**Kick-off: gel documentation cabinet with UV transilluminator**

Molecular biology labs without a darkroom need to photograph stained gels and cut out bands at the bench. We will build a light-tight cabinet with a UV light table as its floor, 500 a year.

**Gel and table.** It takes gels up to 220 x 180 mm. They must slide on and off, and the surface must wipe clean with water or 70% ethanol. It carries a 50 N hand load and keeps a 250 ml spill off the electrics. Air inside the table may warm by 15 K at most.

**Light.** 302 nm UV at three levels, from the lamps our service stock holds: 8 W T5 tubes, 16 x 288 mm, G5 caps. White light is needed for framing. Labs may add two overhead UV lamps of their own (64 x 47 mm section, 240 mm long, 1 kg, C14 plug).

**Camera.** Supplied: 0.38 kg, 54 mm lens, 1/4-20 socket 5.5 mm deep. It looks straight down from 280 to 340 mm above the table. Users choose among three 50 x 50 x 3 mm filters without tools. Stray light must not show in a 10 s exposure.

**People.** Users watch the gel under UV without a face shield. Band cutters wear shield, gloves and sleeves, and work with both hands under UV; each hand needs 120 x 65 mm clear. When the main door is opened, UV must stop before its edge has moved 10 mm. No control may need more than 1 N m or 12 N.

**Bench.** At most 430 wide, 370 deep and 620 mm high when closed, leads excluded. One person sets it up, with no lift above 17 kg. Rooms are at 5 to 40 °C. Supply is one 230 V, 50 Hz socket; safety to IEC 61010-1.

**Our shop.** We are a sheet-metal shop with some machining. There will be no moulds or press tools for this run, and one fitter does final assembly.

The designer's answer:

**What governs**

Three things pull against each other: darkness for the camera, hands inside under UV, and wet gels above mains wiring. The load cases are 50 N on the glass, the cabinet's weight on the table, and the door held against its foam.

**Design decisions**

1. **Two units, stacked.** A single housing would weigh about 19 kg, over the 17 kg lift. So a cabinet of about 14.5 kg drops over a separate light box. Four M4 screws through the sides hold them together, and removing the cabinet also opens the way to the tubes.

2. **Four tubes at 50 mm pitch.** Their axes lie 52.5 mm below the glass, a little more than the pitch, so the beams overlap. Two tubes at 100 mm pitch would leave a dim band between them. Six would raise tube heat from 32 to 48 W. Bright aluminium reflectors, 0.5 mm, send stray UV upward. A selector puts none, one or two capacitors in the tubes' common lead, for an estimated 100, 82 and 70% of current.

3. **A flush glass table.** A clamp frame above the glass would catch gels and hold buffer. Instead, a stainless ledge carries the 260 x 210 x 4 mm UV filter glass from below on 4 mm of EPDM, flush with a 1 mm stainless deck. Silicone fills the 1.5 mm joint. The lit window is 250 x 200 mm. With 50 N on a 30 mm spot, glass stress is 3P/(2πt²) x [1.22 ln(2 x 200/(π x 15)) + 0.69], about 5 MPa.

4. **A foam ring between the units.** It shuts out room light and forms a dam. Round the largest gel, 250 ml stands 250,000/(329 x 256 - 220 x 180) = 5.6 mm deep; a dam 4 mm high would hold only 178 ml there. So the foam is 8 mm thick and stands 6 mm high when squeezed. The cabinet's 142 N over about 13,600 mm² gives 10 kPa. The foam needs 12 kPa for 30% squeeze, so weight alone should give about 30 x 10/12 = 25%, the drawn 2 mm. Upright screw slots in the walls take up the foam's spread.

5. **Air under the glass.** A 60 mm fan draws air through 24 floor slots and the notched reflector, and out at the rear. At an estimated 3.5 L/s, 40 W gives 40/(1.2 x 3.5) = 9.5 K.

6. **Camera height and filters.** The lens front sits 311 mm above the glass, which sets most of the cabinet's height. A filter wheel would need a hub and bearing. A straight acetal slider runs in a bent tray with 0.5 mm play a side. It has three pockets at 54 mm pitch, each 50.4 mm square. A ball under about 5 N drops into 3 mm holes; climbing out takes 5 x 0.75 = 3.8 N plus friction.

7. **Small flaps for hands and eyes.** Bands can't be cut through the main door, since opening it must stop the UV. Each side wall therefore has a drop-down flap with 140 x 75 mm clear behind it. The same flap in the door covers a 2 mm polycarbonate pane, which blocks UV. Magnets hold each flap flat on a frame, and a channel behind its heel traps light. The viewing window starts 116 mm above the glass; 131 mm higher, that channel would hide the front 25 mm or so of the largest gel. The pivots run in slots that let the flap float 0.5 mm outward, so coating thickness can't hold it off its frame.

8. **Door, latch and interlock.** The door closes on folded lips that press 1.6 mm into 6 mm foam, 27%. A quarter-turn cam holds it behind the right stile. The door's top flange holds up a ramped switch plunger. The flange leaves the plunger's flat tip after 3.5 mm, and 2.1 mm more lets it drop the 1.5 mm that opens the contacts. That is 5.6 mm at the plunger and 5.9 mm at the door's edge. Mains for the light box passes through this switch and a short jumper cord.

9. **Overhead lamps.** Two 45 degree cradles, 66 x 49 mm inside, stand off the walls so that a lamp slides in past the door frame. Two C13 outlets feed them, also through the interlock.

**Making it**

- Steel sheet (DC01, 1.5 mm, or 1 mm for lighter pieces): laser cut, bent, welded where needed, then powder coated. Inside radii equal one thickness, and bends that meet get reliefs. Clinch nuts supply threads that thin sheet can't.
- Deck and ledge: stainless 304, laser cut, bent and spot welded together, then brushed.
- Foam and rubber: cut flat on a knife plotter. The deck ring, 353 x 280 mm, needs its own 8 mm sheet; the door seal is 6 mm.
- Door knob, selector knob and slider: milled acetal, with inside corners that suit round cutters. The slider's own knob is turned aluminium. Latch housing (brass) and spindle (stainless): turned, then flats milled.
- Bought: tubes, holders, ballast, fan, switches, inlets, outlets, fuses, hinges, white lamp, optical filters and fasteners.

**Assembly**

1. Press the chassis hardware in; fit and wire fan, switches, board, holders and ballast.
2. Fit the main reflector, tubes and side reflectors.
3. Weld ledge to deck, lay in bed and glass, pour the joint, and set the deck on the chassis.
4. Weld and coat shell, door and roof; then fit flaps, pane, latch and both foam seals.
5. Hang the door and fit its latch cam. Fit the camera shelf with its filter tray.
6. Wire the roof on the bench, close its ceiling and screw it in.
7. Lower the cabinet over the light box, let it settle, tighten four screws and plug in the jumper.

**Check against the brief**

- Gel 220 x 180 mm: met, 250 x 200 mm lit.
- Sliding: missed; the table is flush, but a gel must first be lifted over the 7.5 mm rim of foam and steel round the deck. Wiping: met; glass, silicone and stainless bear water and ethanol.
- 50 N on the glass: not shown yet; about 5 MPa calculated, to be set against the glassmaker's allowable stress; proof load to be tested.
- 250 ml spill: open; the dam holds 329 x 256 x 6 = 505 ml with the table empty and (329 x 256 - 220 x 180) x 6 = 268 ml with the largest gel lying there, up to the foam's top. The latter has 7% to spare on an estimated squeeze, and none at 30%, when the foam stands 5.6 mm high. Measure its height after long loading, and choose thicker foam if it sinks that far. Tightness is to be tested.
- 15 K air rise: 9.5 K estimated, to be tested.
- 302 nm from stock tubes: met. Three levels: the selector has three positions, but their currents are estimates; currents and UV output are to be tested, and the capacitors changed if the steps are wrong.
- White light: met, by an LED batten.
- Overhead lamps: met, 1 mm play a side; 1 kg hung 64 mm from the wall bends the arm to 9.8 x 64/(64 x 1.5²/6) = 26 MPa, and DC01 yields at 140 MPa or more. The latch's inner end lies in line with the right-hand lamp, 7.5 mm in front of it when the lamp is centred, so that lamp must be pushed fully in before the door is shut.
- Camera distance: met, 311 mm to the glass and 305 mm to the top of a 6 mm gel, both within 280 to 340 mm. Camera mount: met, a 58 mm hole for the 54 mm lens and 6.35 - 1.5 = 4.85 mm of screw in the 5.5 mm socket.
- Three filters without tools: met by three pockets, one of which is supplied with an orange filter. Choosing one means opening the door; loading one means undoing four thumb screws.
- Stray light in 10 s: to be tested, first at the door's right-hand corners, because one latch at mid-height serves a 427 mm door.
- Watching without a shield: met through the pane; polycarbonate stops light below about 380 nm, and the tubes work at 302 nm. The light trap's inner top edge lies 116 mm above the glass and 45 mm in front of the largest gel. A line from the gel's front edge over it meets the window 67 x 116/45 = 173 mm above the glass, below the window's top at 191 mm. That line falls at about 69 degrees, the one to the middle of the glass at about 45 and the one to the gel's rear edge at 38 at most, so users must lean in close for the front and back for the rear.
- Hand openings: met, 140 x 75 mm against 120 x 65 mm.
- UV off by 10 mm: met by geometry, 5.9 mm; each switch is to be tested.
- 1 N m and 12 N: estimates are 0.6 N m at the latch, 8 N at a flap and 7 N at the slider; to be tested.
- Size: met, 387 wide over the side tabs, 327 deep from knob to rear bushing, 548 mm high, against 430, 370 and 620 mm.
- 17 kg lift: met, about 14.5 kg by estimate; weigh the first one.
- Rooms at 5 to 40 °C: to be tested, with air near 50 °C inside the table.
- One 230 V socket: missed. Cabinet and light box share one, at about 45 W, but the camera's 7.4 V lead runs out at the rear and needs an adapter in a second socket. IEC 61010-1: missed while the two hazards below remain; then to be tested.
- No moulds or press tools: met; a knife plotter cuts foam and rubber without dies. 500 a year with one fitter: not shown; final assembly must be timed on the first units.

Two hazards remain. The side flaps have no interlock, since bands are cut with the UV on; protection there rests on gloves, sleeves and shield. The light box has a standard inlet, so a wall lead would bypass the door switch; a label won't prevent that.

To be done next. None of this is in the model that follows; all four must be done before its release.

1. Side flaps: fit switches that stop the UV unless a key is turned for cutting, and slit curtains that shield bystanders. Work out the key's circuit and the switches' places, and try the curtains with gloved hands.
2. Light box: replace inlet and jumper by a fixed lead whose plug fits only a matching cabinet outlet; rehouse the fuse. Choose a plug that no wall lead can feed, and work out its cut-out and the lead's anchorage.
3. Rim: add a loose stainless ramp at the door, work out what keeps it from sliding in with the gel, and try it with the largest gel.
4. Camera: build its 7.4 V supply into the roof, behind the main switch, and check the heat. Choose the converter and work out its place and wiring.

design.py (build123d, millimetres) builds the pieces and their assembly, and ends with product, the parts list, where each made piece names the folder of its shop programs. Its other words: bodies: what moves as one, the first standing still; joins: how the copies of a body hold; joints: a tree, each at 0 in the pose drawn; after: joints that move first; holds_by: the pair that keeps a setting, or hand, or load; loose: taken away before the rest moves; stops: copies that meet at the end of a range; followers: pushed along until they touch; springs: their two ends; cables: drawn only; order: each copy with the way it comes from, and how far; show: about six seconds of the product at work; along: threaded on before the wire is fixed; yearly: how many are made in a year; spec: the ratings, loads, sizes and flows of such a product; harnesses: wires and cables with their ends, holds and runs, cut to length. Part 1 of 2:

FILE: design.py
"""Gel documentation cabinet on a UV transilluminator."""
from itertools import pairwise
from math import acos, atan, cos, degrees, radians, sin, sqrt, tan

from build123d import *


# Sheet metal; every bend has an inside radius of one thickness
T, THIN, FOIL = 1.5, 1, 0.5
GAP, CORNER_GAP = 0.3, 0.4  # between nested sheets; between walls that meet
M3_CLEAR, M4_CLEAR, M3_CLINCH, M4_CLINCH, CLINCH_SHANK = 3.4, 4.5, 4.2, 5.4, 0.9

# Cabinet
W, D, H = 356, 283, 483
SHELL_Z = 65
TOP, FRONT, BACK = SHELL_Z + H, -D / 2, D / 2
INNER_W, INNER_D = W - 2 * (T + GAP), D - 2 * (T + GAP)
OPENING_W, RAIL_H = 314, 28
HEAD_H, HEAD_SLOPE_H, HEAD_ANGLE, HEAD_RETURN = 52, 40, 20, 28
HEAD_Z, HEAD_BACK = TOP - HEAD_H, HEAD_SLOPE_H * tan(radians(HEAD_ANGLE))
ROOF_SKIRT, ROOF_REAR, NOTCH_W, NOTCH_H, BACK_FLANGE = 20, 60, 260, 46, 18
BOX_Y, BOX_Z = 70, 410
CRADLE_Z, CRADLE_L, CRADLE, CRADLE_LIP = 264, 120, (69, 52), 10
ARM_L, ARM_W, ARM_FOOT = 30, 64, 20  # holds the lamp clear of the stile
SILL_Z, SILL_W, SILL_TONGUE, SILL_TAB, SILL_TAB_Y = SHELL_Z + RAIL_H, 12, 9, (36, 15), 102
SILL_SIZE, SILL_WINDOW = ((W - 2 * (T + w), D - 2 * (T + w)) for w in (0, SILL_W))

# Door, hinges and latch
DOOR_H, DOOR_D, DOOR_GAP, DOOR_TOP_GAP = 427, 16, 1, 3
DOOR_Y, DOOR_Z = FRONT - DOOR_GAP - DOOR_D, HEAD_Z - DOOR_TOP_GAP - DOOR_H / 2
HEAD_Y = DOOR_Y - 1
SEAL_W, SEAL_T, DECK_SEAL_T, DOOR_SQUEEZE, DECK_SQUEEZE = 10, 6, 8, 1.6, 2  # soft closed-cell EPDM, 12 kPa at 30%
LIP = FRONT - DOOR_Y - T - SEAL_T + DOOR_SQUEEZE
SEAL_SIZE, SEAL_WINDOW = ((OPENING_W + T + w, H - HEAD_H - 2 * RAIL_H + T + w) for w in (SEAL_W, -SEAL_W))
HINGE_Z, HINGE_L, HINGE_R, HINGE_LEAF, HINGE_HOLE_Y, HINGE_HOLE_Z = (144, 430), 25, 4.5, 13, {-1: -8, 1: 9}, 7
BACKING, BACKING_HOLE = (12, 340, 4), -0.5
LATCH_X, LATCH_REACH = 129, FRONT + T - DOOR_Y
THRUST_T, WAVE_GAP = 1, 0.8
BARREL_D, BARREL_FLATS, BARREL_L, FLANGE_D, FLANGE_T = 16, 14, LATCH_REACH - THRUST_T - WAVE_GAP, 22, 4
SPINDLE_D, SPINDLE_PLAY, COLLAR_D, COLLAR_T, STUB_L, STUB_FLAT = 8, 0.06, 12, 2, 9, 3.5
TAIL_D, TAIL_FLATS, TAIL_L, STOP_D, STOP_NOTCH = 6, 5, 12.5, 3, 3.6
STOP_Z = STOP_NOTCH / 2 - BARREL_L
CAM_L, CAM_R, CAM_T, RAMP_ANGLE, RAMP_LAND = 42, 9, 4, 20, 1
RAMP = [(CAM_L - CAM_R, -CAM_R), (CAM_L, 0)]  # the edge that meets the stile first

# Knobs: diameter, pointer's reach and bearing, shaft
DOOR_KNOB, SELECTOR_KNOB = (38, 21, -90, SPINDLE_D), (35, 22, 0, 6)
KNOB_BODY, KNOB_H, WING_W, WING_ARCH, COVE_R = 14, 22, 7, 65, 8
RECESS_D, RECESS_H, KNOB_BORE, GRUB_Z, GRUB_L = 24, 5, 15, 9.5, 12
INDEX_FROM, INDEX_W, INDEX_Z = 9, 1.5, 17.5

# Hatches, each measured from the middle of its flap's lower edge
FLAP_W, FLAP_H, FLAP_GAP, HEEL_GAP, VIEWER_Z, SIDE_DOOR_Z = 150, 113, 1, 2, 180, 119
TAB_W, TAB_OUT, TAB_DROOP = 50, 7.5, 8
EAR, PIVOT_UP, PIVOT_IN, PIVOT_D, PIVOT_L, PIVOT_FLOAT = 15, 8, 9, 4, 4, 0.5
FLAP_SWING = round(2 * degrees(atan((PIVOT_UP + HEEL_GAP) / PIVOT_IN)))
BAR_W, BAR_H, BAR_DEEP, BAR_FLANGE, BAR_GAP = FLAP_W + 2 * FLAP_GAP, 30, 22, 15, 0.8
FRAME_W, FRAME_Y, FRAME_WINDOW, PANE_T, MAGNET_D = 184, (PIVOT_UP + BAR_H / 2, 130), (140, 98), 2, 5

# Camera and filters
PLATE_Z, PLATE_Y, PLATE_FLANGE, LENS_D, CAMERA_X = 408, (-62, 50), 22, 54, (-62, 48)
BRACKET_X, BRACKET_Y, BRACKET_W, BRACKET_H, BRACKET_FOOT = 10, -36, 50, 58, 24
TRIPOD_D, TRIPOD_SCREW_L, TRIPOD_DEPTH = 6.35, 6.35, 5.5  # ISO 1222 tripod socket
TRAY_L, TRAY_W, TRAY_H, TRAY_FLANGE = 279, 86, 40, 16
FILTER, FILTER_T, FILTER_PITCH, FILTER_PLAY, FILTER_WINDOW, FILTER_SEAT = 50, 3, 54, 0.4, 44, 4  # 50 mm square filters
SLIDER_L, SLIDER_W, SLIDER_T, SLIDER_EDGE, DOGBONE_D, DOGBONE_IN = 166, TRAY_W - 2 * THIN - 1, 12, 0.8, 5, 1.5
STEM_Z, STEM_D, STEM_L, STEM_THREAD, GRIP_D, GRIP_L = 8, 5, 2.5, 8, 12, 12
UNDERCUT_D, UNDERCUT_L = 3, 1.2
BALL_D, BALL_Z, DETENT_HOLE, DETENT_BORE, DETENT_DEPTH, SPRING_D, SPRING_WIRE = 5, 7, 3, 5.2, 13, 4.6, 0.5
BALL_Y = TRAY_W / 2 - THIN - sqrt(BALL_D**2 - DETENT_HOLE**2) / 2
SPRING_Y = SLIDER_W / 2 - DETENT_DEPTH
SPRING_L = BALL_Y - BALL_D / 2 - SPRING_Y
KEEPER_L, KEEPER_Y, KEEPER_TAB, KEEPER_SCREW = 114, (28, 41), 24, (15, 33)

# Transilluminator
BASE_TOP, SKIRT = SILL_Z - DECK_SEAL_T + DECK_SQUEEZE, 21
SHELL_PLAY, SKIRT_PLAY, CASE_SLOT = (0.6, 1), (0.4, 1), 8  # a side, across and in depth: cabinet on frame, frame on chassis
DECK = [s - 2 * play for s, play in zip(SILL_SIZE, SHELL_PLAY)]
BASE_W, BASE_D = (s - 2 * (THIN + play) for s, play in zip(DECK, SKIRT_PLAY))
FOOT_L, FOOT_W, FOOT_H, FOOT_Y = 334, 20, 8, 120
FLOOR, PANEL_Z = FOOT_H + T, 37
GLASS_SIZE, GLASS_T, GLASS_R = (260, 210), 4, 3
GLASS_LAP, GLASS_JOINT, TAPE_T, LEDGE_FLANGE = 5, 1.5, 4, 12
WINDOW, REBATE = ([s + 2 * w for s in GLASS_SIZE] for w in (-GLASS_LAP, GLASS_JOINT))
GLASS_Z, LEDGE_Z = BASE_TOP - GLASS_T, BASE_TOP - GLASS_T - TAPE_T - THIN
TUBE_D, TUBE_L, TUBE_Z, TUBE_Y = 16, 288, 21, (-75, -25, 25, 75)  # T5 tubes with G5 caps
TROUGH_L, TROUGH_W, TROUGH_H, MIRROR_X, MIRROR_SLOT, AIR_NOTCH = 276, WINDOW[1] + 2 * FOIL, LEDGE_Z - FLOOR - 1, 134.5, 20, (240, 10)
BALLAST_L, BALLAST_EAR = 130, 73
BOARD_L, BOARD_W, BOARD_T, BOARD_HOLES, STANDOFF_H = 80, 26, 1.6, (-35, 35), 8
GEL = (70, 100, 6)  # a mini gel
FAN_SIZE, FAN_T, FAN_FLANGE, FAN_HOLES = 60, 25, 3.5, 50
VENT_W, VENT_PITCH, GRILLE_L, GRILLE_COUNT, INTAKE_L, INTAKE_COUNT, INTAKE_X = 4, 6, 48, 7, 16, 4, 158

# Panel cut-outs; inlets and outlets are IEC 60320 C14 and C13, fuses 5 x 20
ROCKER_CUT, INLET_CUT, OUTLET_CUT, FUSE_CUT, INTERLOCK_CUT, HOLDER_CUT = (22.2, 19.2), (27.5, 20), (32.5, 24.8), (13, 13), (16, 10), (6, 12)
BUSH_D, LEAD_D, ROCKER_SWING, DRAWER_H = 16, 4, 20, 11.5
PLUNGER_STROKE, OVERTRAVEL = 3.5, 1  # the contacts close 2 in from the free position

X, Y, Z = Vector(1, 0, 0), Vector(0, 1, 0), Vector(0, 0, 1)
SIDES = (-1, 1)
FLIP = Rot(180, 0, 0)


def at(point, out):
    """A place on a face: z points out of it and x lies level."""
    return Location(Plane(point, x_dir=Z.cross(out) if abs(out.Z) < 1 else X, z_dir=out))


def behind(places, depth):
    """The same places on the far side of a stack of sheets."""
    return [p * Pos(0, 0, -depth) * FLIP for p in places]


# Places in the transilluminator
CHASSIS, FILTER_FRAME = Pos(0, 0, FOOT_H), at((0, 0, BASE_TOP), -Z)
CASE_SCREWS = [at((s * W / 2, y, 76), s * X) for s in SIDES for y in (-110, 110)]
BASE_ROCKER, SELECTOR = at((148, -BASE_D / 2, PANEL_Z), -Y), at((100, -BASE_D / 2, PANEL_Z), -Y)
SELECTOR_TAB, SELECTOR_LOW, SELECTOR_SWING = 10, 210, 60
BASE_INLET, BASE_EARTH = at((152, BASE_D / 2, 52), Y), at((BASE_W / 2, 112, 24), -X)
FLOOR_EARTH, FRAME_EARTH = Pos(-100, 122, FOOT_H), at((-10, 125, BASE_TOP - THIN), -Z)
FAN = at((85, BASE_D / 2 - T, 42), -Y)
FAN_STUDS = [FAN * Pos(s * FAN_HOLES / 2, s * FAN_HOLES / 2, -T) for s in SIDES]
BALLAST = at((BASE_W / 2 - T, 0, 67), -X)
BALLAST_STUDS = [BALLAST * Pos(s * BALLAST_EAR, 0, -T) for s in SIDES]
TROUGH_STUDS = [Pos(s * 110, 0, FOOT_H) for s in SIDES]
HOLDERS = [Pos(s * (TUBE_L / 2 + 5.6), y, FLOOR) * Rot(0, 0, 90 - 90 * s) for s in SIDES for y in TUBE_Y]
BOARD = Pos(14, -119, FOOT_H + STANDOFF_H)
STANDOFFS = [BOARD * Pos(x, 0, -STANDOFF_H) for x in BOARD_HOLES]
BASE_TIES = [*[at((BASE_W / 2 - T, y, 43), -X) for y in (50, -50)], at((80, T - BASE_D / 2, 68), Y),
             *[at((T - BASE_W / 2, y, 24), X) for y in (-105, -5)], at((-60, T - BASE_D / 2, 68), Y)]

# Places in the cabinet
SHELL, BACK_PANEL, DOOR = Pos(0, 0, SHELL_Z), Pos(0, BACK, SHELL_Z), at((0, DOOR_Y, DOOR_Z), Y)
ROOF, OUTLET_BOX = Pos(0, 0, TOP), Pos(0, BOX_Y, BOX_Z)
HATCHES = [at((0, DOOR_Y, VIEWER_Z), -Y), *[at((s * W / 2, 0, SIDE_DOOR_Z), s * X) for s in SIDES]]
MAGNETS = [Pos(s * 55, 104, -2 * T) for s in SIDES]
PIVOTS = [at((s * (FLAP_W / 2 - T), PIVOT_UP, -PIVOT_IN), s * X) for s in SIDES]
PIVOT_PLATES = [at((x, PIVOT_UP, -PIVOT_IN), X) for x in (-BAR_W / 2 - T, BAR_W / 2)]
PANE_STUDS = [Pos(s * 85, y, -T) * FLIP for s in SIDES for y in (31, 122)]
HINGES = [Pos(-W / 2 - HINGE_R, FRONT - DOOR_GAP / 2, z) for z in HINGE_Z]
LEAF_SCREWS = {side: [at((0, HINGE_HOLE_Y[side], s * HINGE_HOLE_Z), -X) for s in SIDES] for side in SIDES}
DOOR_SCREWS, JAMB_SCREWS = ([h * p for h in HINGES for p in LEAF_SCREWS[side]] for side in SIDES)
HINGE_BARS = [at((T - W / 2, HINGES[0].position.Y + HINGE_HOLE_Y[side] - BACKING_HOLE, sum(HINGE_Z) / 2), X) for side in SIDES]
LATCH = at((LATCH_X, DOOR_Y, DOOR_Z), -Y)
LIGHT_ROCKER, MAIN_ROCKER = (at((x, HEAD_Y + HEAD_BACK / 2, TOP - HEAD_SLOPE_H / 2), (-Y).rotate(Axis.X, -HEAD_ANGLE)) for x in (81, 118))
INTERLOCK = at((160, FRONT - 7, HEAD_Z), -Z)
ROOF_SCREWS = [at((s * W / 2, y, TOP - 12), s * X) for s in SIDES for y in (-50, 40)]
MAINS_INLET, FUSE_L, FUSE_N, JUMPER_OUTLET = (at((x, INNER_D / 2, TOP - 28), Y) for x in (-100, -55, -15, 35))
ROOF_EARTH, BOX_EARTH, WALL_EARTH = at((-140, INNER_D / 2, TOP - 20), -Y), at((-135, 115, BOX_Z + THIN), -Z), at((-W / 2, 60, 385), X)
EARTHS = [p * Pos(0, 0, t) for p, t in ((BASE_EARTH, T), (ROOF_EARTH, T), (FLOOR_EARTH, T), (BOX_EARTH, THIN), (WALL_EARTH, T))]  # left bare of paint
CEILING = Pos(0, 0, HEAD_Z + T)
CEILING_FRONT, CEILING_REAR = [at((s * 130, FRONT + 6, HEAD_Z), -Z) for s in SIDES], [at((s * 150, BOX_Y - THIN, HEAD_Z - 7), -Y) for s in SIDES]
LAMP_OUTLETS = [at((s * 125, BOX_Y, 445), -Y) for s in SIDES]
WIRE_BUSH, LEAD_BUSH = at((100, BOX_Y, TOP - 20), -Y), at((125, BACK, 392), Y)
BOX_TIES = [at((x, BOX_Y + THIN, 485), Y) for x in (-85, -35, 65)]
ROOF_TIES = [Pos(100, y, TOP - T) * FLIP * Rot(0, 0, 90) for y in (25, -65)]
WHITE_LIGHT = at((0, 105, BOX_Z), -Z)
LIGHT_SCREWS, LIGHT_LEAD = [Pos(s * 106, 0, 2) for s in SIDES], Pos(-60, 0)
PLATE, BRACKET, TRAY = Pos(0, 0, PLATE_Z), Pos(BRACKET_X, BRACKET_Y, PLATE_Z + T), Pos(0, 0, PLATE_Z - TRAY_H)
PLATE_SCREWS = [at((s * W / 2, y, PLATE_Z + 13), s * X) for s in SIDES for y in (-45, 35)]
BRACKET_SCREWS = [BRACKET * Pos(s * 16, -15, T) for s in SIDES]
TRIPOD = at((BRACKET_X, BRACKET_Y - T, PLATE_Z + 45), -Y)  # 1/4-20 UNC
THUMB_SCREWS = [Pos(s * (TRAY_L / 2 + 9), y, PLATE_Z + T) for s in SIDES for y in (-22, 22)]
SLIDER = TRAY * Pos(0, 0, THIN)
KEEPER_SCREWS = [Pos(s * KEEPER_SCREW[0], KEEPER_SCREW[1], THIN) for s in SIDES]


# Features, used inside BuildPart
def block(x, y, z, mode=Mode.ADD):
    """A box between two x, two y and two z; a single number is a size about the middle."""
    spans = [s if isinstance(s, tuple) else (-s / 2, s / 2) for s in (x, y, z)]
    with Locations(tuple(sum(s) / 2 for s in spans)):
        Box(*[abs(b - a) for a, b in spans], mode=mode)


def rod(d, z0, z1, mode=Mode.ADD):
    with Locations((0, 0, (z0 + z1) / 2)):
        Cylinder(d / 2, abs(z1 - z0), mode=mode)


def pierce(places, size, origin=Pos(), depth=7):
    """A hole (size is a diameter) or a window through the sheet at each place."""
    with Locations(*[origin.inverse() * p for p in places]):
        if isinstance(size, tuple):
            Box(*size, 2 * depth, mode=Mode.SUBTRACT)
        else:
            Hole(size / 2, depth)


def pierce_hatches(hatches, origin):
    pierce([h * Pos(0, (FLAP_H + FLAP_GAP - HEEL_GAP) / 2) for h in hatches], (FLAP_W + 2 * FLAP_GAP, FLAP_H + FLAP_GAP + HEEL_GAP), origin)


def folded(corners, width, plane, t=T):
    """A strip of sheet that is bent at each corner; its metal lies to the left of them."""
    face = [Vector(c) for c in corners]
    lefts = [Z.cross(b - a).normalized() for a, b in pairwise(face)]
    back = [p + (m + n) * t / (1 + m.dot(n)) for p, m, n in zip(face, lefts[:1] + lefts, lefts + lefts[-1:])]
    radii = [2 * t if m.cross(n).Z > 0 else t for m, n in pairwise(lefts)]
    with BuildPart() as strip:
        with BuildSketch(plane):
            Polygon(*face, *back[::-1], align=None)
            for a, b, radius in zip(face[1:], back[1:], radii):
                fillet(vertices().sort_by_distance(a)[0], radius)
                fillet(vertices().sort_by_distance(b)[0], 3 * t - radius)
        extrude(amount=width / 2, both=True)
    return strip.part


def channel(span, height):
    return [(-span / 2, height), (-span / 2, 0), (span / 2, 0), (span / 2, height)]


def pan(length, width, height, t=T, closed=True):
    """Four walls folded up from a floor; closed corners overlap, with a relief at their foot."""
    with BuildPart() as p:
        add(folded(channel(length, height), width - 4 * t, Plane.XZ, t))
        add(folded(channel(width, height), length - 4 * t, Plane.YZ, t))
        for s in SIDES if closed else ():
            block((s * (length / 2 - t), s * length / 2), width, (2 * t, height))
            block(length - 2 * t - 2 * CORNER_GAP, (s * (width / 2 - t), s * width / 2), (2 * t, height))
    return p.part


def flat(size, t, radius, window=None):
    """A rounded rectangle of sheet, or a frame of it."""
    with BuildPart() as p:
        with BuildSketch():
            RectangleRounded(*size, radius)
            if window:
                RectangleRounded(*window, 2, mode=Mode.SUBTRACT)
        extrude(amount=t)
    return p.part


# Transilluminator
def make_chassis():
    height = BASE_TOP - THIN - FOOT_H
    with BuildPart() as p:
        add(pan(BASE_W, BASE_D, height))
        with GridLocations(BASE_W, 1, 2, 1):  # the frame seats on the front and rear walls; the sides clear its bends
            block(2 * T + CORNER_GAP, D, (height - THIN, height), Mode.SUBTRACT)
        pierce(CASE_SCREWS, M4_CLINCH, CHASSIS)
        pierce([BASE_ROCKER], ROCKER_CUT, CHASSIS)
        pierce([SELECTOR], 10.2, CHASSIS)
        pierce([SELECTOR * Pos(0, SELECTOR_TAB)], 3.2, CHASSIS)
        pierce([BASE_INLET * Pos(0, -DRAWER_H / 2)], (INLET_CUT[0], INLET_CUT[1] + DRAWER_H), CHASSIS)
        pierce(HOLDERS, HOLDER_CUT, CHASSIS)
        pierce(BALLAST_STUDS + TROUGH_STUDS + FAN_STUDS, 3, CHASSIS)
        pierce([BASE_EARTH, FLOOR_EARTH], 4, CHASSIS)
        pierce(STANDOFFS, M3_CLINCH, CHASSIS)
        with BuildSketch():  # air comes in between the tube holders
            with Locations(*[(s * INTAKE_X, (a + b) / 2) for s in SIDES for a, b in pairwise(TUBE_Y)]), GridLocations(1, VENT_PITCH, 1, INTAKE_COUNT):
                SlotOverall(INTAKE_L, VENT_W)
        extrude(amount=T, mode=Mode.SUBTRACT)
        with BuildSketch(Plane(CHASSIS.inverse() * FAN)):  # and leaves through the fan's grille
            with GridLocations(VENT_PITCH, 1, GRILLE_COUNT, 1):
                SlotOverall(GRILLE_L, VENT_W, rotation=90)
        extrude(amount=-T, mode=Mode.SUBTRACT)
    return p.part


def make_foot_bar():
    return flat((FOOT_L, FOOT_W), FOOT_H, 3)


def make_main_reflector():
    with BuildPart() as p:
        add(folded(channel(TROUGH_W, TROUGH_H), TROUGH_L, Plane.YZ, FOIL))
        with GridLocations(2 * MIRROR_X, 1, 2, 1):
            block(2 * FOIL, D, (TROUGH_H - MIRROR_SLOT, TROUGH_H), Mode.SUBTRACT)
        block(AIR_NOTCH[0], D, (TROUGH_H - AIR_NOTCH[1], TROUGH_H), Mode.SUBTRACT)  # leads the air along the glass
        pierce(TROUGH_STUDS, M3_CLEAR, Pos(0, 0, FLOOR))
    return p.part


def make_side_reflector():
    with BuildPart() as p:
        with BuildSketch():
            Rectangle(TROUGH_W + 10, TROUGH_H - FOIL, align=(Align.CENTER, Align.MIN))
            with Locations(*[(y, 0) for y in TUBE_Y]):
                SlotCenterToCenter(2 * (TUBE_Z - FOIL), TUBE_D + 3, rotation=90, mode=Mode.SUBTRACT)
            with GridLocations(TROUGH_W - FOIL, 1, 2, 1):
                Rectangle(3 * FOIL, 2 * (TROUGH_H - MIRROR_SLOT), mode=Mode.SUBTRACT)
        extrude(amount=FOIL)
    return p.part


def make_filter_frame():
    with BuildPart() as p:
        add(pan(*DECK, SKIRT, THIN, closed=False))  # its open corners lie under the deck seal
        add(flat(REBATE, THIN, GLASS_R + GLASS_JOINT), mode=Mode.SUBTRACT)
        pierce(CASE_SCREWS, M4_CLEAR, FILTER_FRAME)
    return p.part


def make_glass_ledge():
    (length, width), top = [s + 2 * THIN for s in REBATE], BASE_TOP - 2 * THIN - LEDGE_Z
    with BuildPart() as p:  # carries the glass flush with the frame
        for span, run, plane in ((length, width, Plane.XZ), (width, length, Plane.YZ)):
            add(folded([(-span / 2 - LEDGE_FLANGE, top), *channel(span, top), (span / 2 + LEDGE_FLANGE, top)], run - 4 * THIN, plane, THIN))
        add(flat(WINDOW, THIN, 2), mode=Mode.SUBTRACT)
    return p.part


def make_glass_tape():
    return flat(GLASS_SIZE, TAPE_T, GLASS_R, WINDOW)  # the glass's bed on the ledge


def make_glass_seal():
    with BuildPart() as p:  # the silicone joint round the glass, struck off flush
        add(flat(REBATE, TAPE_T + GLASS_T, GLASS_R + GLASS_JOINT))
        fillet(p.edges().group_by(Axis.Z)[0], THIN)
        add(flat(GLASS_SIZE, TAPE_T + GLASS_T, GLASS_R), mode=Mode.SUBTRACT)
    return p.part


def make_dimmer_board():
    with BuildPart() as p:
        Box(BOARD_L, BOARD_W, BOARD_T, align=(Align.CENTER, Align.CENTER, Align.MIN))
        pierce([Pos(x, 0) for x in BOARD_HOLES], 3.2)
    return p.part


def knob_outline(d, reach, bearing):
    """Where the pointer leaves the rim, its tip, and where it meets the rim again."""
    spread = degrees(acos(d / 2 / reach))
    return [(r * cos(radians(bearing + a)), r * sin(radians(bearing + a))) for r, a in ((d / 2, -spread), (reach, 0), (d / 2, spread))]


def knob(d, reach, bearing, shaft):
    """A round knob with a pointer and an arched wing between two coves."""
    with BuildPart() as p:
        with BuildSketch():
            Circle(d / 2)
            Polygon((0, 0), *knob_outline(d, reach, bearing), align=None)
        extrude(amount=KNOB_H)
        with Locations((0, 0, KNOB_H - WING_ARCH)):
            Cylinder(WING_ARCH, 2 * d, rotation=(90, 0, 0), mode=Mode.INTERSECT)
        with BuildSketch(Plane.YZ):
            with Locations(*[(s * (WING_W / 2 + d / 2), KNOB_BODY + d / 2) for s in SIDES]):
                RectangleRounded(d, d, COVE_R)
        extrude(amount=d, both=True, mode=Mode.SUBTRACT)
        rod(RECESS_D, 0, RECESS_H, Mode.SUBTRACT)
        rod(shaft, 0, KNOB_BORE, Mode.SUBTRACT)
        with Locations(at((0, 0, GRUB_Z), -X)):
            rod(4, 0, d, Mode.SUBTRACT)
    return p.part


def make_selector_knob():
    with BuildPart() as p:
        add(knob(*SELECTOR_KNOB))
        with BuildSketch(Plane.XY.offset(INDEX_Z)):  # index line
            SlotCenterPoint((SELECTOR_KNOB[1], 0), (INDEX_FROM, 0), INDEX_W)
        extrude(amount=KNOB_H, mode=Mode.SUBTRACT)
    return p.part


# Cabinet
def side_wall(s):
    """A wall with its stile and lip: s is -1 on the left and 1 on the right."""
    jamb, stile_h, wall_y = OPENING_W / 2 + T, H - HEAD_H, FRONT + 2 * T
    with BuildPart() as p:
        add(folded([(s * jamb, FRONT - LIP), (s * jamb, FRONT), (s * W / 2, FRONT), (s * W / 2, BACK)][::s], H, Plane.XY.offset(H / 2)))
        for ends in ((0, RAIL_H), (stile_h - RAIL_H, stile_h)):  # room for the rails
            block(OPENING_W + 4 * T, (HEAD_Y, wall_y), ends, Mode.SUBTRACT)
        block(W, (HEAD_Y, wall_y + T), (stile_h, H), Mode.SUBTRACT)
        with BuildSketch(Plane.YZ.offset(s * W / 2)):  # cheek of the header
            Polygon((HEAD_Y, stile_h + T), (0, stile_h + T), (0, H), (HEAD_Y + HEAD_BACK, H), (HEAD_Y, H - HEAD_SLOPE_H), align=None)
        extrude(amount=T, dir=-s * X)
        pierce_hatches(HATCHES[1:], SHELL)
        with BuildSketch(*[Plane(SHELL.inverse() * screw) for screw in CASE_SCREWS]):  # the cabinet settles on its seal before it is screwed fast
            SlotOverall(CASE_SLOT, M4_CLEAR, rotation=90)
        extrude(amount=-T, mode=Mode.SUBTRACT)
        pierce(ROOF_SCREWS + PLATE_SCREWS, M4_CLEAR, SHELL)
        pierce(JAMB_SCREWS, M3_CLEAR, SHELL)
        pierce([WALL_EARTH], 4, SHELL)
    return p.part


def make_left_wall():
    return side_wall(-1)


def make_right_wall():
    return side_wall(1)


def make_back_panel():
    low, high = RAIL_H + T, H - ROOF_SKIRT - 3  # its flanges stand on the sill, which closes their reliefs, and clear the roof
    with BuildPart() as p:
        add(folded(channel(W - 2 * T, -BACK_FLANGE)[::-1], high - low, Plane.XY.offset((low + high) / 2)))
        block(W - 8 * T, (-T, 0), (0, H))
        for ends in ((0, low - T), (high + T, H)):
            block(W - 2 * T, (-T, 0), ends)
        block(NOTCH_W, D, (H - NOTCH_H, H), Mode.SUBTRACT)
        pierce([LEAD_BUSH], FUSE_CUT, BACK_PANEL)
    return p.part


def make_rail():
    return folded([(T, 0), (T, RAIL_H), (-LIP, RAIL_H)], OPENING_W + 4 * T, Plane.YZ)


def make_sill():
    (length, width), (tab, height) = SILL_SIZE, SILL_TAB
    with BuildPart() as p:  # squares the shell and carries it on the base
        add(flat(SILL_SIZE, T, 2))
        block(OPENING_W - 2 * GAP, (FRONT - SILL_TONGUE, 0), (0, T))  # lies on the lower rail
        with GridLocations(1, 2 * SILL_TAB_Y, 1, 2):
            with GridLocations(length, 1, 2, 1):
                block(4 * T, tab + 2 * T, (0, T), Mode.SUBTRACT)
            add(folded(channel(length, height), tab, Plane.XZ))
        block(OPENING_W + 2 * T, (width / 2 - 2 * T, D), (0, T), Mode.SUBTRACT)
        add(folded([(0, 0), (width / 2, 0), (width / 2, height)], OPENING_W, Plane.YZ))
        add(flat(SILL_WINDOW, T, 2), mode=Mode.SUBTRACT)
    return p.part


def make_deck_seal():
    return flat(SILL_SIZE, DECK_SEAL_T, 3, SILL_WINDOW)  # keeps spills on the deck and room light out


def make_roof():
    rear, skirt_y = INNER_D / 2, HEAD_Y + HEAD_RETURN + 3
    skirt_l = rear - 2 * T - skirt_y
    with BuildPart() as p:
        add(folded([(rear, -ROOF_REAR), (rear, 0), (HEAD_Y + HEAD_BACK, 0), (HEAD_Y, -HEAD_SLOPE_H), (HEAD_Y, -HEAD_H), (HEAD_Y + HEAD_RETURN, -HEAD_H)], INNER_W, Plane.YZ))
        for s in SIDES:
            block((s * (INNER_W / 2 - 2 * T), s * W), (skirt_y, BACK), H, Mode.SUBTRACT)
            block((s * (INNER_W / 2 - 3 * T), s * W), (skirt_y - T, skirt_y), H, Mode.SUBTRACT)
        add(folded(channel(INNER_W, -ROOF_SKIRT)[::-1], skirt_l, Plane.XZ.offset(-skirt_y - skirt_l / 2)))
        pierce([LIGHT_ROCKER, MAIN_ROCKER], ROCKER_CUT, ROOF)
        pierce([INTERLOCK], INTERLOCK_CUT, ROOF)
        pierce([MAINS_INLET], INLET_CUT, ROOF)
        pierce([FUSE_L, FUSE_N], FUSE_CUT, ROOF)
        pierce([JUMPER_OUTLET], OUTLET_CUT, ROOF)
        pierce([ROOF_EARTH], 4, ROOF)
        pierce(ROOF_SCREWS, M4_CLINCH, ROOF)
        pierce(CEILING_FRONT, 4, ROOF)
    return p.part


def make_outlet_box():
    height = TOP - T - BOX_Z
    with BuildPart() as p:
        add(folded([(INNER_D / 2 - BOX_Y, THIN), (THIN, THIN), (THIN, height), (-15, height)], INNER_W, Plane.YZ, THIN))
        with GridLocations(INNER_W, 1, 2, 1):  # room for the roof's skirts and the back panel's flanges
            block(4 * T, D, (height - ROOF_SKIRT, height), Mode.SUBTRACT)
            block(2 * (T + GAP), (BACK - BACK_FLANGE - 1 - BOX_Y, D), (0, THIN), Mode.SUBTRACT)
        pierce(LAMP_OUTLETS, OUTLET_CUT, OUTLET_BOX)
        pierce([WIRE_BUSH], BUSH_D, OUTLET_BOX)
        pierce([BOX_EARTH], 4, OUTLET_BOX)
        pierce([WHITE_LIGHT * s for s in LIGHT_SCREWS] + CEILING_REAR, M3_CLINCH, OUTLET_BOX)
        pierce([WHITE_LIGHT * LIGHT_LEAD], 10.5, OUTLET_BOX)
    return p.part


def make_ceiling():
    with BuildPart() as p:  # keeps hands from the header's mains terminals, and the roof seams' light from the chamber
        add(folded([(FRONT, 0), (BOX_Y - THIN, 0), (BOX_Y - THIN, -16)], INNER_W, Plane.YZ, THIN))
        pierce(CEILING_FRONT, M3_CLINCH, CEILING)
        pierce(CEILING_REAR, 4, CEILING)
    return p.part


def make_lamp_bracket():
    up, down = Vector(1, 1).normalized(), Vector(1, -1).normalized()  # the cradle looks down at 45 degrees
    root, hook = Vector(0, ARM_FOOT / 2), (CRADLE_L - ARM_W) / 2 - T
    heel, ridge, side = root + up * ARM_L, root + up * (ARM_L + CRADLE[0]), down * CRADLE[1]
    with BuildPart() as p:  # its back runs on to the wall as an arm, between two hooks
        add(folded([ridge + side - up * CRADLE_LIP, ridge + side, ridge, heel + up * 3 * T], CRADLE_L, Plane.XZ))
        add(folded([heel + up * 4 * T, root, -root], ARM_W, Plane.XZ))
        with GridLocations(1, CRADLE_L - hook, 1, 2):
            add(folded([heel + up * 4 * T, heel, heel + side, heel + side + up * CRADLE_LIP], hook, Plane.XZ))
    return p.part


def make_flap():
    with BuildPart() as p:  # reliefs beside the ears and the tab
        add(Pos(0, EAR) * FLIP * pan(FLAP_W, 2 * EAR, EAR))  # two ears, and a heel that is TIG welded to both and spreads their load
        block(W, (EAR, FLAP_H), H, Mode.SUBTRACT)
        block(FLAP_W - 6 * T, (EAR, FLAP_H), (-T, 0))
        block(FLAP_W, (EAR + T, FLAP_H), (-T, 0))
        block(TAB_W + 2 * T, (FLAP_H - 3 * T, FLAP_H), H, Mode.SUBTRACT)
        add(folded([(FLAP_H / 2, -T), (FLAP_H, -T), (FLAP_H, TAB_OUT), (FLAP_H - TAB_DROOP, TAB_OUT + TAB_DROOP)], TAB_W, Plane.YZ))
        fillet(p.edges().filter_by(lambda e: abs(e.length - T) < 0.01).sort_by(Axis.Z)[-2:], 3)
        pierce(PIVOTS, M3_CLINCH)
    return p.part


def make_pivot_bar():
    """The light trap behind a flap's heel: a channel with a welding flange."""
    low, high = (PIVOT_UP + s * (BAR_H / 2 - T) for s in SIDES)
    return folded([(high, -T - BAR_GAP), (high, -BAR_DEEP), (low, -BAR_DEEP), (low, -T), (low - BAR_FLANGE, -T)], BAR_W, Plane.YZ)


def make_pivot_plate():
    with BuildPart() as p:  # closes the bar's end, and butts against the hatch frame
        block((-BAR_H / 2 - T, BAR_H / 2), (PIVOT_IN - BAR_DEEP - T, PIVOT_IN - T), (0, T))
        with BuildSketch(), Locations((0, PIVOT_FLOAT / 2)):  # the pivot floats outward, so that the coated flap shuts flat on its frame
            SlotCenterToCenter(PIVOT_FLOAT, PIVOT_D + 0.4, rotation=90)
        extrude(amount=T, mode=Mode.SUBTRACT)
    return p.part


def hatch_plate(t, hole):
    with BuildPart() as p:
        add(Pos(0, sum(FRAME_Y) / 2) * flat((FRAME_W, FRAME_Y[1] - FRAME_Y[0]), t, 3))
        pierce(PANE_STUDS, hole)
    return p.part


def make_hatch_frame():
    with BuildPart() as p:
        add(hatch_plate(T, 3))
        block(FRAME_WINDOW[0], (0, FRAME_WINDOW[1]), (0, T), Mode.SUBTRACT)
        pierce(MAGNETS, MAGNET_D + 0.3)
    return p.part


def make_viewing_pane():
    return hatch_plate(PANE_T, M4_CLEAR)


def make_door():
    with BuildPart() as p:
        add(pan(W, DOOR_H, DOOR_D))  # a bend relief at each corner
        pierce_hatches(HATCHES[:1], DOOR)
        pierce(DOOR_SCREWS, M3_CLEAR, DOOR)
        with BuildSketch(Plane(DOOR.inverse() * LATCH)):  # flats key the latch housing
            Circle(BARREL_D / 2 + 0.2)
            Rectangle(BARREL_FLATS + 0.3, W, mode=Mode.INTERSECT)
        extrude(amount=-T, mode=Mode.SUBTRACT)
    return p.part


def hinge_bar_blank():
    return flat(BACKING[:2], BACKING[2], 2)


def make_hinge_bar():
    with BuildPart() as p:  # spreads the hinges' load along the sheet when the door is pushed against its stop
        add(hinge_bar_blank())
        pierce(DOOR_SCREWS, 3, HINGE_BARS[0], depth=12)
    return p.part


def make_door_seal():
    return flat(SEAL_SIZE, SEAL_T, 3, SEAL_WINDOW)


def make_latch_housing():
    with BuildPart() as p:
        rod(BARREL_D, -BARREL_L, 0)
        chamfer(p.edges().sort_by(Axis.Z)[0], 0.8)
        block(BARREL_FLATS, W, H, Mode.INTERSECT)
        rod(FLANGE_D, 0, FLANGE_T)
        Hole(SPINDLE_D / 2)
        block((-STOP_D / 2, FLANGE_D), (-STOP_D / 2, FLANGE_D), (-BARREL_L, STOP_NOTCH - BARREL_L), Mode.SUBTRACT)  # a quarter turn for the stop pin
    return p.part


def make_latch_spindle():
    stub = FLANGE_T + COLLAR_T
    with BuildPart() as p:
        rod(TAIL_D, -LATCH_REACH - TAIL_L, -LATCH_REACH)
        chamfer(p.edges().sort_by(Axis.Z)[0], 0.7)
        block(TAIL_FLATS, W, H, Mode.INTERSECT)
        rod(SPINDLE_D - SPINDLE_PLAY, -LATCH_REACH, stub + STUB_L)
        rod(COLLAR_D, FLANGE_T, stub)
        block((-SPINDLE_D, -STUB_FLAT), W, (stub + 1, stub + STUB_L), Mode.SUBTRACT)
        pierce([at((0, 0, STOP_Z), X)], STOP_D)
    return p.part


def cam_blank():
    with BuildPart() as p:
        with BuildSketch():
            Circle(CAM_R)
            Polygon((0, -CAM_R), *RAMP, (CAM_L, CAM_R), (0, CAM_R), align=None)
            fillet(vertices().group_by(Axis.X)[-1], 3)
        extrude(amount=CAM_T)
        with BuildSketch():
            Circle(TAIL_D / 2 + 0.1)
            Rectangle(TAIL_FLATS + 0.2, W, mode=Mode.INTERSECT)
        extrude(amount=CAM_T, mode=Mode.SUBTRACT)
    return p.part


def make_latch_cam():
    edge = Vector(RAMP[1]) - Vector(RAMP[0])
    with BuildPart() as p:
        add(cam_blank())
        split(bisect_by=Plane(Plane((*RAMP[0], RAMP_LAND), edge, Z).location * Rot(RAMP_ANGLE, 0, 0)), keep=Keep.BOTTOM)  # draws the door onto its seal
    return p.part


def make_door_knob():
    return knob(*DOOR_KNOB)


def make_camera_plate():
    with BuildPart() as p:
        add(folded(channel(INNER_W, PLATE_FLANGE), PLATE_Y[1] - PLATE_Y[0], Plane.XZ.offset(-sum(PLATE_Y) / 2)))
        Hole(LENS_D / 2 + 2)
        pierce(PLATE_SCREWS + BRACKET_SCREWS, M4_CLINCH, PLATE)
        pierce(THUMB_SCREWS, M4_CLEAR, PLATE)
    return p.part


def make_camera_bracket():
    with BuildPart() as p:
        add(folded([(-BRACKET_FOOT, 0), (0, 0), (0, BRACKET_H)], BRACKET_W, Plane.YZ))
        pierce(BRACKET_SCREWS, M4_CLEAR, BRACKET)
        pierce([TRIPOD], 6.6, BRACKET)
    return p.part


def make_filter_tray():
    wall = TRAY_L / 2 - THIN
    with BuildPart() as p:
        add(pan(TRAY_L, TRAY_W, TRAY_H, THIN))
        for s in SIDES:
            block((s * wall, s * W), W, (TRAY_H - 2 * THIN, TRAY_H), Mode.SUBTRACT)
            add(folded([(s * (TRAY_L / 2 + TRAY_FLANGE), TRAY_H), (s * wall, TRAY_H), (s * wall, TRAY_H / 2)][::s], TRAY_W, Plane.XZ, THIN))
        add(flat((FILTER_WINDOW, FILTER_WINDOW), THIN, 4), mode=Mode.SUBTRACT)
        with BuildSketch(Plane.XZ.offset(TRAY_W / 2)):
            with Locations((0, THIN + STEM_Z)):
                SlotOverall(2 * FILTER_PITCH + STEM_D, STEM_D + 1.2)
        extrude(amount=-THIN, mode=Mode.SUBTRACT)
        pierce([at((k * FILTER_PITCH, TRAY_W / 2, THIN + BALL_Z), Y) for k in (-1, 0, 1)], DETENT_HOLE)
        pierce(THUMB_SCREWS, M4_CLINCH, TRAY)
    return p.part


def make_slider():
    seat = FILTER + FILTER_PLAY
    with BuildPart() as p:
        add(flat((SLIDER_L, SLIDER_W), SLIDER_T, 3))
        chamfer(p.edges().group_by(Axis.Z)[0], SLIDER_EDGE)
        with GridLocations(FILTER_PITCH, 1, 3, 1):
            add(flat((FILTER_WINDOW, FILTER_WINDOW), SLIDER_T, 4), mode=Mode.SUBTRACT)
            block(seat, seat, (SLIDER_T - FILTER_SEAT, SLIDER_T), Mode.SUBTRACT)
            with GridLocations(seat - 2 * DOGBONE_IN, seat - 2 * DOGBONE_IN, 2, 2):
                rod(DOGBONE_D, SLIDER_T - FILTER_SEAT, SLIDER_T, Mode.SUBTRACT)
        pierce(KEEPER_SCREWS, 3, depth=SLIDER_T)
        pierce([at((0, -SLIDER_W / 2, STEM_Z), -Y)], 4, depth=STEM_THREAD + 4)
        pierce([at((0, SLIDER_W / 2, BALL_Z), Y)], DETENT_BORE, depth=DETENT_DEPTH)
    return p.part


def make_slider_keeper():
    height = TRAY_H - THIN - SLIDER_T - 1.2
    with BuildPart() as p:
        block(KEEPER_L, (KEEPER_Y[0], KEEPER_Y[1] - 2 * THIN), (0, THIN))
        with GridLocations(KEEPER_L - KEEPER_TAB, 1, 2, 1):
            add(folded([(KEEPER_Y[0], 0), (KEEPER_Y[1], 0), (KEEPER_Y[1], height)], KEEPER_TAB, Plane.YZ, THIN))
        pierce(KEEPER_SCREWS, M3_CLEAR)
    return p.part


def make_slider_knob():
    with BuildPart() as p:
        rod(GRIP_D, STEM_L, STEM_L + GRIP_L)
        rod(STEM_D, 0, STEM_L)
        rod(UNDERCUT_D, -UNDERCUT_L, 0)
        rod(4, -STEM_THREAD, -UNDERCUT_L)
        chamfer(p.edges().sort_by(Axis.Z)[0], 0.5)
        chamfer(p.edges().sort_by(Axis.Z)[-1], 1)
    return p.part


def make_detent_spring():
    return ring(SPRING_D, SPRING_D - 2 * SPRING_WIRE, SPRING_L)


# Bought parts
def ring(d, bore, height):
    with BuildPart() as p:
        rod(d, 0, height)
        if bore:
            Hole(bore / 2)
    return p.part


def pan_screw(d, length):
    head_d, head_h = {3: (5.6, 2.4), 4: (8, 3.1), TRIPOD_D: (12, 4)}[d]
    with BuildPart() as p:
        rod(head_d, 0, head_h)
        fillet(p.edges().sort_by(Axis.Z)[-1], head_h / 2)
        rod(d, -length, 0)
        with PolarLocations(0, 2, angular_range=180):
            block(d, d / 5, (head_h / 2, head_h), Mode.SUBTRACT)
    return p.part


def countersunk_screw():
    with BuildPart() as p:
        Cone(1.5, 3.36, 1.86, align=(Align.CENTER, Align.CENTER, Align.MAX))
        rod(3, -10, 0)
    return p.part


def shoulder_screw():
    with BuildPart() as p:
        rod(3, -4, 0)
        rod(PIVOT_D, 0, PIVOT_L)
        rod(6, PIVOT_L, PIVOT_L + 3)
        with BuildSketch(Plane.XY.offset(PIVOT_L + 3)):
            RegularPolygon(1, 6, major_radius=False)
        extrude(amount=-2, mode=Mode.SUBTRACT)
    return p.part


def set_screw():
    with BuildPart() as p:
        rod(4, -GRUB_L, 0)
        with BuildSketch():
            RegularPolygon(1, 6, major_radius=False)
        extrude(amount=-2.5, mode=Mode.SUBTRACT)
    return p.part


def thumb_screw():
    with BuildPart() as p:
        rod(14, 0, 7)
        fillet(p.edges().sort_by(Axis.Z)[-1], 1.5)
        rod(4, -6, 0)
    return p.part


def nut(d, flats, height, collar=0):
    with BuildPart() as p:
        with BuildSketch():
            RegularPolygon(flats / 2, 6, major_radius=False)
        extrude(amount=height)
        rod(flats - 0.4, 0, height + collar)
        Hole(d / 2)
    return p.part


def clinch_nut(d):
    body_d, body_h, shank = {3: (6.3, 1.5, M3_CLINCH), 4: (7.9, 2, M4_CLINCH)}[d]
    with BuildPart() as p:
        rod(body_d, 0, body_h)
        rod(shank, -CLINCH_SHANK, 0)
        Hole(d / 2)
    return p.part


def snap_in(cut, depth, bezel, t=T, tabs=()):
    """A panel part: bezel on z = 0, two barbs behind the sheet, 4.8 mm tabs at its back."""
    with BuildPart() as p:
        block(cut[0] - 0.3, cut[1] - 0.3, (-depth, 0))
        block(*bezel[:2], (0, bezel[2]))
        with BuildSketch(Plane.XZ):
            Polygon((-cut[0] / 2, -t - 2.5), (cut[0] / 2, -t - 2.5), (cut[0] / 2 + 0.5, -t), (-cut[0] / 2 - 0.5, -t), align=None)
        extrude(amount=cut[1] / 4, both=True)
        for tab in tabs:
            with Locations(tab):
                block(0.8, 4.8, (-depth - 7, -depth))
    return p.part


ROCKER_DEPTH, ROCKER_TABS = 14, [(-6, 4.5), (-6, -4.5), (6, 4.5), (6, -4.5)]
IEC_DEPTH, IEC_PINS, IEC_PIN_L = 18, [(-7, -2), (7, -2), (0, 2)], (12, 12, 15)  # line, neutral and earth of an IEC 60320 C14 inlet
OUTLET_PINS = [(-x, y) for x, y in IEC_PINS]  # a C13 outlet is the inlet's mirror image
FUSE_DEPTH, FUSE_TABS = 22, [(-3.5, 0), (3.5, 0)]
INTERLOCK_TABS, ROCKER_PIVOT = [(-4, 1.2, -15), (4, 1.2, -15)], Pos(0, 0, 0.5)


def rocker_body():
    with BuildPart() as p:  # the light switch has two more tabs, which stay unused
        add(snap_in(ROCKER_CUT, ROCKER_DEPTH, (24, 21, 2), tabs=ROCKER_TABS))
        block(17.4, 15.4, (-5, 2), Mode.SUBTRACT)
    return p.part


def rocker():
    with BuildPart() as p:
        with BuildSketch(Plane.YZ):
            Circle(7.5)
            Polygon((-8, -2), (8, -2), (8, 4.5), (0, 3), (-8, 4.5), align=None, mode=Mode.INTERSECT)
        extrude(amount=8.6, both=True)
    return p.part


def inlet(drawer=0):
    with BuildPart() as p:
        add(Pos(0, -drawer / 2) * snap_in((INLET_CUT[0], INLET_CUT[1] + drawer), IEC_DEPTH, (31, 24 + drawer, 2), tabs=[(x, y + drawer / 2) for x, y in IEC_PINS]))
        if drawer:
            block(22, (-19, -11), (2, 3))
        block(24, 16.5, (-15, 2), Mode.SUBTRACT)
        for pin, length in zip(IEC_PINS, IEC_PIN_L):
            with Locations(pin):
                block(2, 4, (-15, length - 15))
    return p.part


def outlet(t):
    with BuildPart() as p:
        add(snap_in(OUTLET_CUT, IEC_DEPTH, (35, 27, 2), t, OUTLET_PINS))
        add(Pos(0, 0, -15) * flat((29, 21), 17, 3, (23, 15.5)), mode=Mode.SUBTRACT)
        with Locations(*OUTLET_PINS):
            block(2.4, 4.6, (-15, 2), Mode.SUBTRACT)
    return p.part


def fuse_holder():
    with BuildPart() as p:
        add(snap_in(FUSE_CUT, FUSE_DEPTH, (16, 16, 2), tabs=FUSE_TABS))
        rod(12, 2, 5)
        block(9, 1.2, (3.5, 5), Mode.SUBTRACT)
    return p.part


def interlock_body():
    with BuildPart() as p:
        add(snap_in(INTERLOCK_CUT, 20, (20, 12.5, 1.5)))
        block(12.2, 8.2, (-8, 2), Mode.SUBTRACT)
        block(W, (-D, INTERLOCK_TABS[0][1]), (-20, -10), Mode.SUBTRACT)
        with Locations(*INTERLOCK_TABS):
            block(0.8, (-6, 0), 4.8)
    return p.part


def interlock_plunger():
    with BuildPart() as p:
        with BuildSketch(Plane.YZ):
            Polygon((-4, -6), (4, -6), (4, DOOR_TOP_GAP - 4.6), (-2.5, DOOR_TOP_GAP), (-4, DOOR_TOP_GAP), align=None)
        extrude(amount=6, both=True)
    return p.part


def selector_body():
    with BuildPart() as p:
        rod(26, -T - 13, -T)
        rod(10, -T, 5.5)
        with Locations((0, SELECTOR_TAB)):
            rod(3, -T, -0.2)
        block((-17, 0), 12, (-T - 9, -T - 8))  # solder lugs
        rod(6.1, -8, 6, Mode.SUBTRACT)
    return p.part


def ballast():
    with BuildPart() as p:
        block(BALLAST_L, 30, (0, 20))
        block(2 * BALLAST_EAR + 12, 30, (0, 1))
        pierce([Pos(s * BALLAST_EAR, 0) for s in SIDES], M3_CLEAR)
    return p.part


def fan():
    with BuildPart() as p:
        with Locations((0, 0, 0), (0, 0, FAN_T - FAN_FLANGE)):
            add(flat((FAN_SIZE, FAN_SIZE), FAN_FLANGE, 4))
        rod(FAN_SIZE - 0.4, 0, FAN_T)
        Hole(FAN_SIZE / 2 - 1.5)
        rod(FAN_SIZE / 2, 0, FAN_T - 2)
        with PolarLocations(0, 2, 45, 180):
            block(FAN_SIZE, 3, (0, 2))
        with GridLocations(FAN_HOLES, FAN_HOLES, 2, 2):
            Hole(M3_CLEAR / 2)
    return p.part


def tube_holder():
    with BuildPart() as p:
        add(snap_in(HOLDER_CUT, 4, (10, 18, TUBE_Z + 9)))
        with Locations(at((-5, 0, TUBE_Z), X)):
            rod(7.1, 0, 8, Mode.SUBTRACT)
        block((-5, 3), 2.8, (TUBE_Z, TUBE_Z + 9), Mode.SUBTRACT)
    return p.part


def uv_tube():
    with BuildPart() as p:
        rod(TUBE_D, -TUBE_L / 2, TUBE_L / 2)
        with GridLocations(4.75, 1, 2, 1):
            rod(2.35, -TUBE_L / 2 - 7, TUBE_L / 2 + 7)
    return p.part


def hinge_leaf(side):
    """Half of a stock hinge about its pin: side 1 on the wall, with the pin; -1 on the door."""
    middle = HINGE_L / 4
    with BuildPart() as p:
        block((0, HINGE_R), (0, side * HINGE_LEAF), HINGE_L)
        rod(2 * HINGE_R + 0.2, -HINGE_L, HINGE_L, Mode.SUBTRACT)
        for z in ((-HINGE_L / 2, -middle), (middle, HINGE_L / 2)) if side > 0 else ((-middle, middle),):
            rod(2 * HINGE_R - 0.2, *z)
            block((0, HINGE_R - 0.1), (0, side * HINGE_LEAF), z)
        rod(3.05 - 0.05 * side, -HINGE_L / 2, HINGE_L / 2, Mode.ADD if side > 0 else Mode.SUBTRACT)
        with Locations(*LEAF_SCREWS[side]):
            CounterSinkHole(M3_CLEAR / 2, 3.36, counter_sink_angle=90)
    return p.part


def camera():
    with BuildPart() as p:
        block(CAMERA_X, (BRACKET_Y, 38), (24, 66))
        fillet(p.edges(), 6)
        rod(LENS_D + 8, 14, 24)
        rod(LENS_D, -10, 14)
        rod(LENS_D - 12, -10, -8, Mode.SUBTRACT)
        pierce([TRIPOD], TRIPOD_D, PLATE, T + TRIPOD_DEPTH)
    return p.part


def white_light():
    with BuildPart() as p:
        block(200, 24, (0, 12))
        fillet(p.edges().filter_by(Axis.X).group_by(Axis.Z)[-1], 8)
        block(224, 14, (0, 2))
        with Locations(LIGHT_LEAD):
            rod(10, -4, 0)
        pierce(LIGHT_SCREWS, M3_CLEAR)
    return p.part


def wire_bush():
    with BuildPart() as p:
        with Locations((0, 0, -THIN)):
            Cone(BUSH_D / 2 - 0.5, BUSH_D / 2 + 0.5, 4, align=(Align.CENTER, Align.CENTER, Align.MAX))
        rod(BUSH_D, -THIN, 0)
        rod(BUSH_D + 3, 0, 1.5)
        Hole(BUSH_D / 2 - 1.5)
    return p.part


def lead_bush():
    with BuildPart() as p:
        add(snap_in(FUSE_CUT, 6, (16, 16, 4)))
        with GridLocations(LEAD_D + 2, 1, 2, 1):
            Hole(LEAD_D / 2)
    return p.part


def earth_tab():
    with BuildPart() as p:
        rod(7, 0, 1)
        block(0.8, 6.3, (1, 10))
    return p.part


def tie_mount():
    with BuildPart() as p:
        block(13, 13, (0, 1))
        block(6, 6, (1, 4))
        block(3.5, 6, (1, 2.5), Mode.SUBTRACT)
    return p.part

if __name__ == "__main__":
    m3_clinch, m4_clinch, m3_lock_nut, m3_stud, m4_stud = clinch_nut(3), clinch_nut(4), nut(3, 5.5, 2.4, 1.6), ring(3, 0, 8), ring(4, 0, 10)
    m3x6, m4x6, m4x10, grub = pan_screw(3, 6), pan_screw(4, 6), pan_screw(4, 10), set_screw()
    flap, pivot_bar, hatch_frame, switch, button = make_flap(), make_pivot_bar(), make_hatch_frame(), rocker_body(), rocker()
    off, selector_knob_at = ROCKER_PIVOT * Rot(ROCKER_SWING / 2, 0, 0), SELECTOR * Pos(0, 0, 1) * Rot(0, 0, SELECTOR_LOW)
    assembly = Compound(children=[
        CHASSIS * make_chassis(),  # Chassis-1
        *[Pos(0, s * FOOT_Y) * make_foot_bar() for s in SIDES],  # Foot bar
        *[p * m4_clinch for p in behind(CASE_SCREWS, (W - BASE_W) / 2 + T)],  # Case nut
        *[p * m3_stud for p in BALLAST_STUDS + TROUGH_STUDS],  # Base stud
        *[p * Pos(0, 0, T + 1) * m3_lock_nut for p in BALLAST_STUDS],  # Ballast nut
        *[p * Pos(0, 0, T + FOIL) * m3_lock_nut for p in TROUGH_STUDS],  # Reflector nut
        *[p * m4_stud for p in (BASE_EARTH, ROOF_EARTH, FLOOR_EARTH, BOX_EARTH, WALL_EARTH)],  # Earth stud
        *[p * ring(8, 4.3, 0.5) for p in EARTHS],  # Earth washer
        *[p * Pos(0, 0, 1.5) * nut(4, 7, 3.2, 1.8) for p in EARTHS],  # Earth nut
        FRAME_EARTH * earth_tab(),  # Earth tab-1
        *[p * ring(M3_CLINCH, 3, STANDOFF_H) for p in STANDOFFS],  # Standoff
        BOARD * make_dimmer_board(),  # Dimmer board-1
        *[p * Pos(0, 0, STANDOFF_H + BOARD_T) * m3x6 for p in STANDOFFS],  # Board screw
        BALLAST * ballast(),  # Ballast-1
        FAN * fan(),  # Fan-1
        *[p * ring(3, 0, 10) for p in FAN_STUDS],  # Fan stud
        *[p * Pos(0, 0, T + FAN_FLANGE) * m3_lock_nut for p in FAN_STUDS],  # Fan nut
        BASE_INLET * inlet(DRAWER_H),  # Fused inlet-1
        MAINS_INLET * inlet(),  # Inlet-1
        *[p * switch for p in (BASE_ROCKER, MAIN_ROCKER)],  # Power switch
        *[p * off * button for p in (BASE_ROCKER, MAIN_ROCKER)],  # Power rocker
        SELECTOR * selector_body(),  # Selector switch-1
        SELECTOR * Pos(0, 0, -8) * ring(6, 0, 23),  # Selector shaft-1
        SELECTOR * nut(10, 16, 5),  # Selector nut-1
        selector_knob_at * make_selector_knob(),  # Selector knob-1
        selector_knob_at * at((-3 - GRUB_L, 0, GRUB_Z), -X) * grub,  # Set screw-1
        *[p * tube_holder() for p in HOLDERS],  # Tube holder
        *[at((0, y, FLOOR + TUBE_Z), X) * uv_tube() for y in TUBE_Y],  # UV tube
        Pos(0, 0, FLOOR) * make_main_reflector(),  # Main reflector-1
        *[at((s * (MIRROR_X - FOIL / 2), 0, FLOOR + FOIL), s * X) * make_side_reflector() for s in SIDES],  # Side reflector
        FILTER_FRAME * make_filter_frame(),  # Filter frame-1
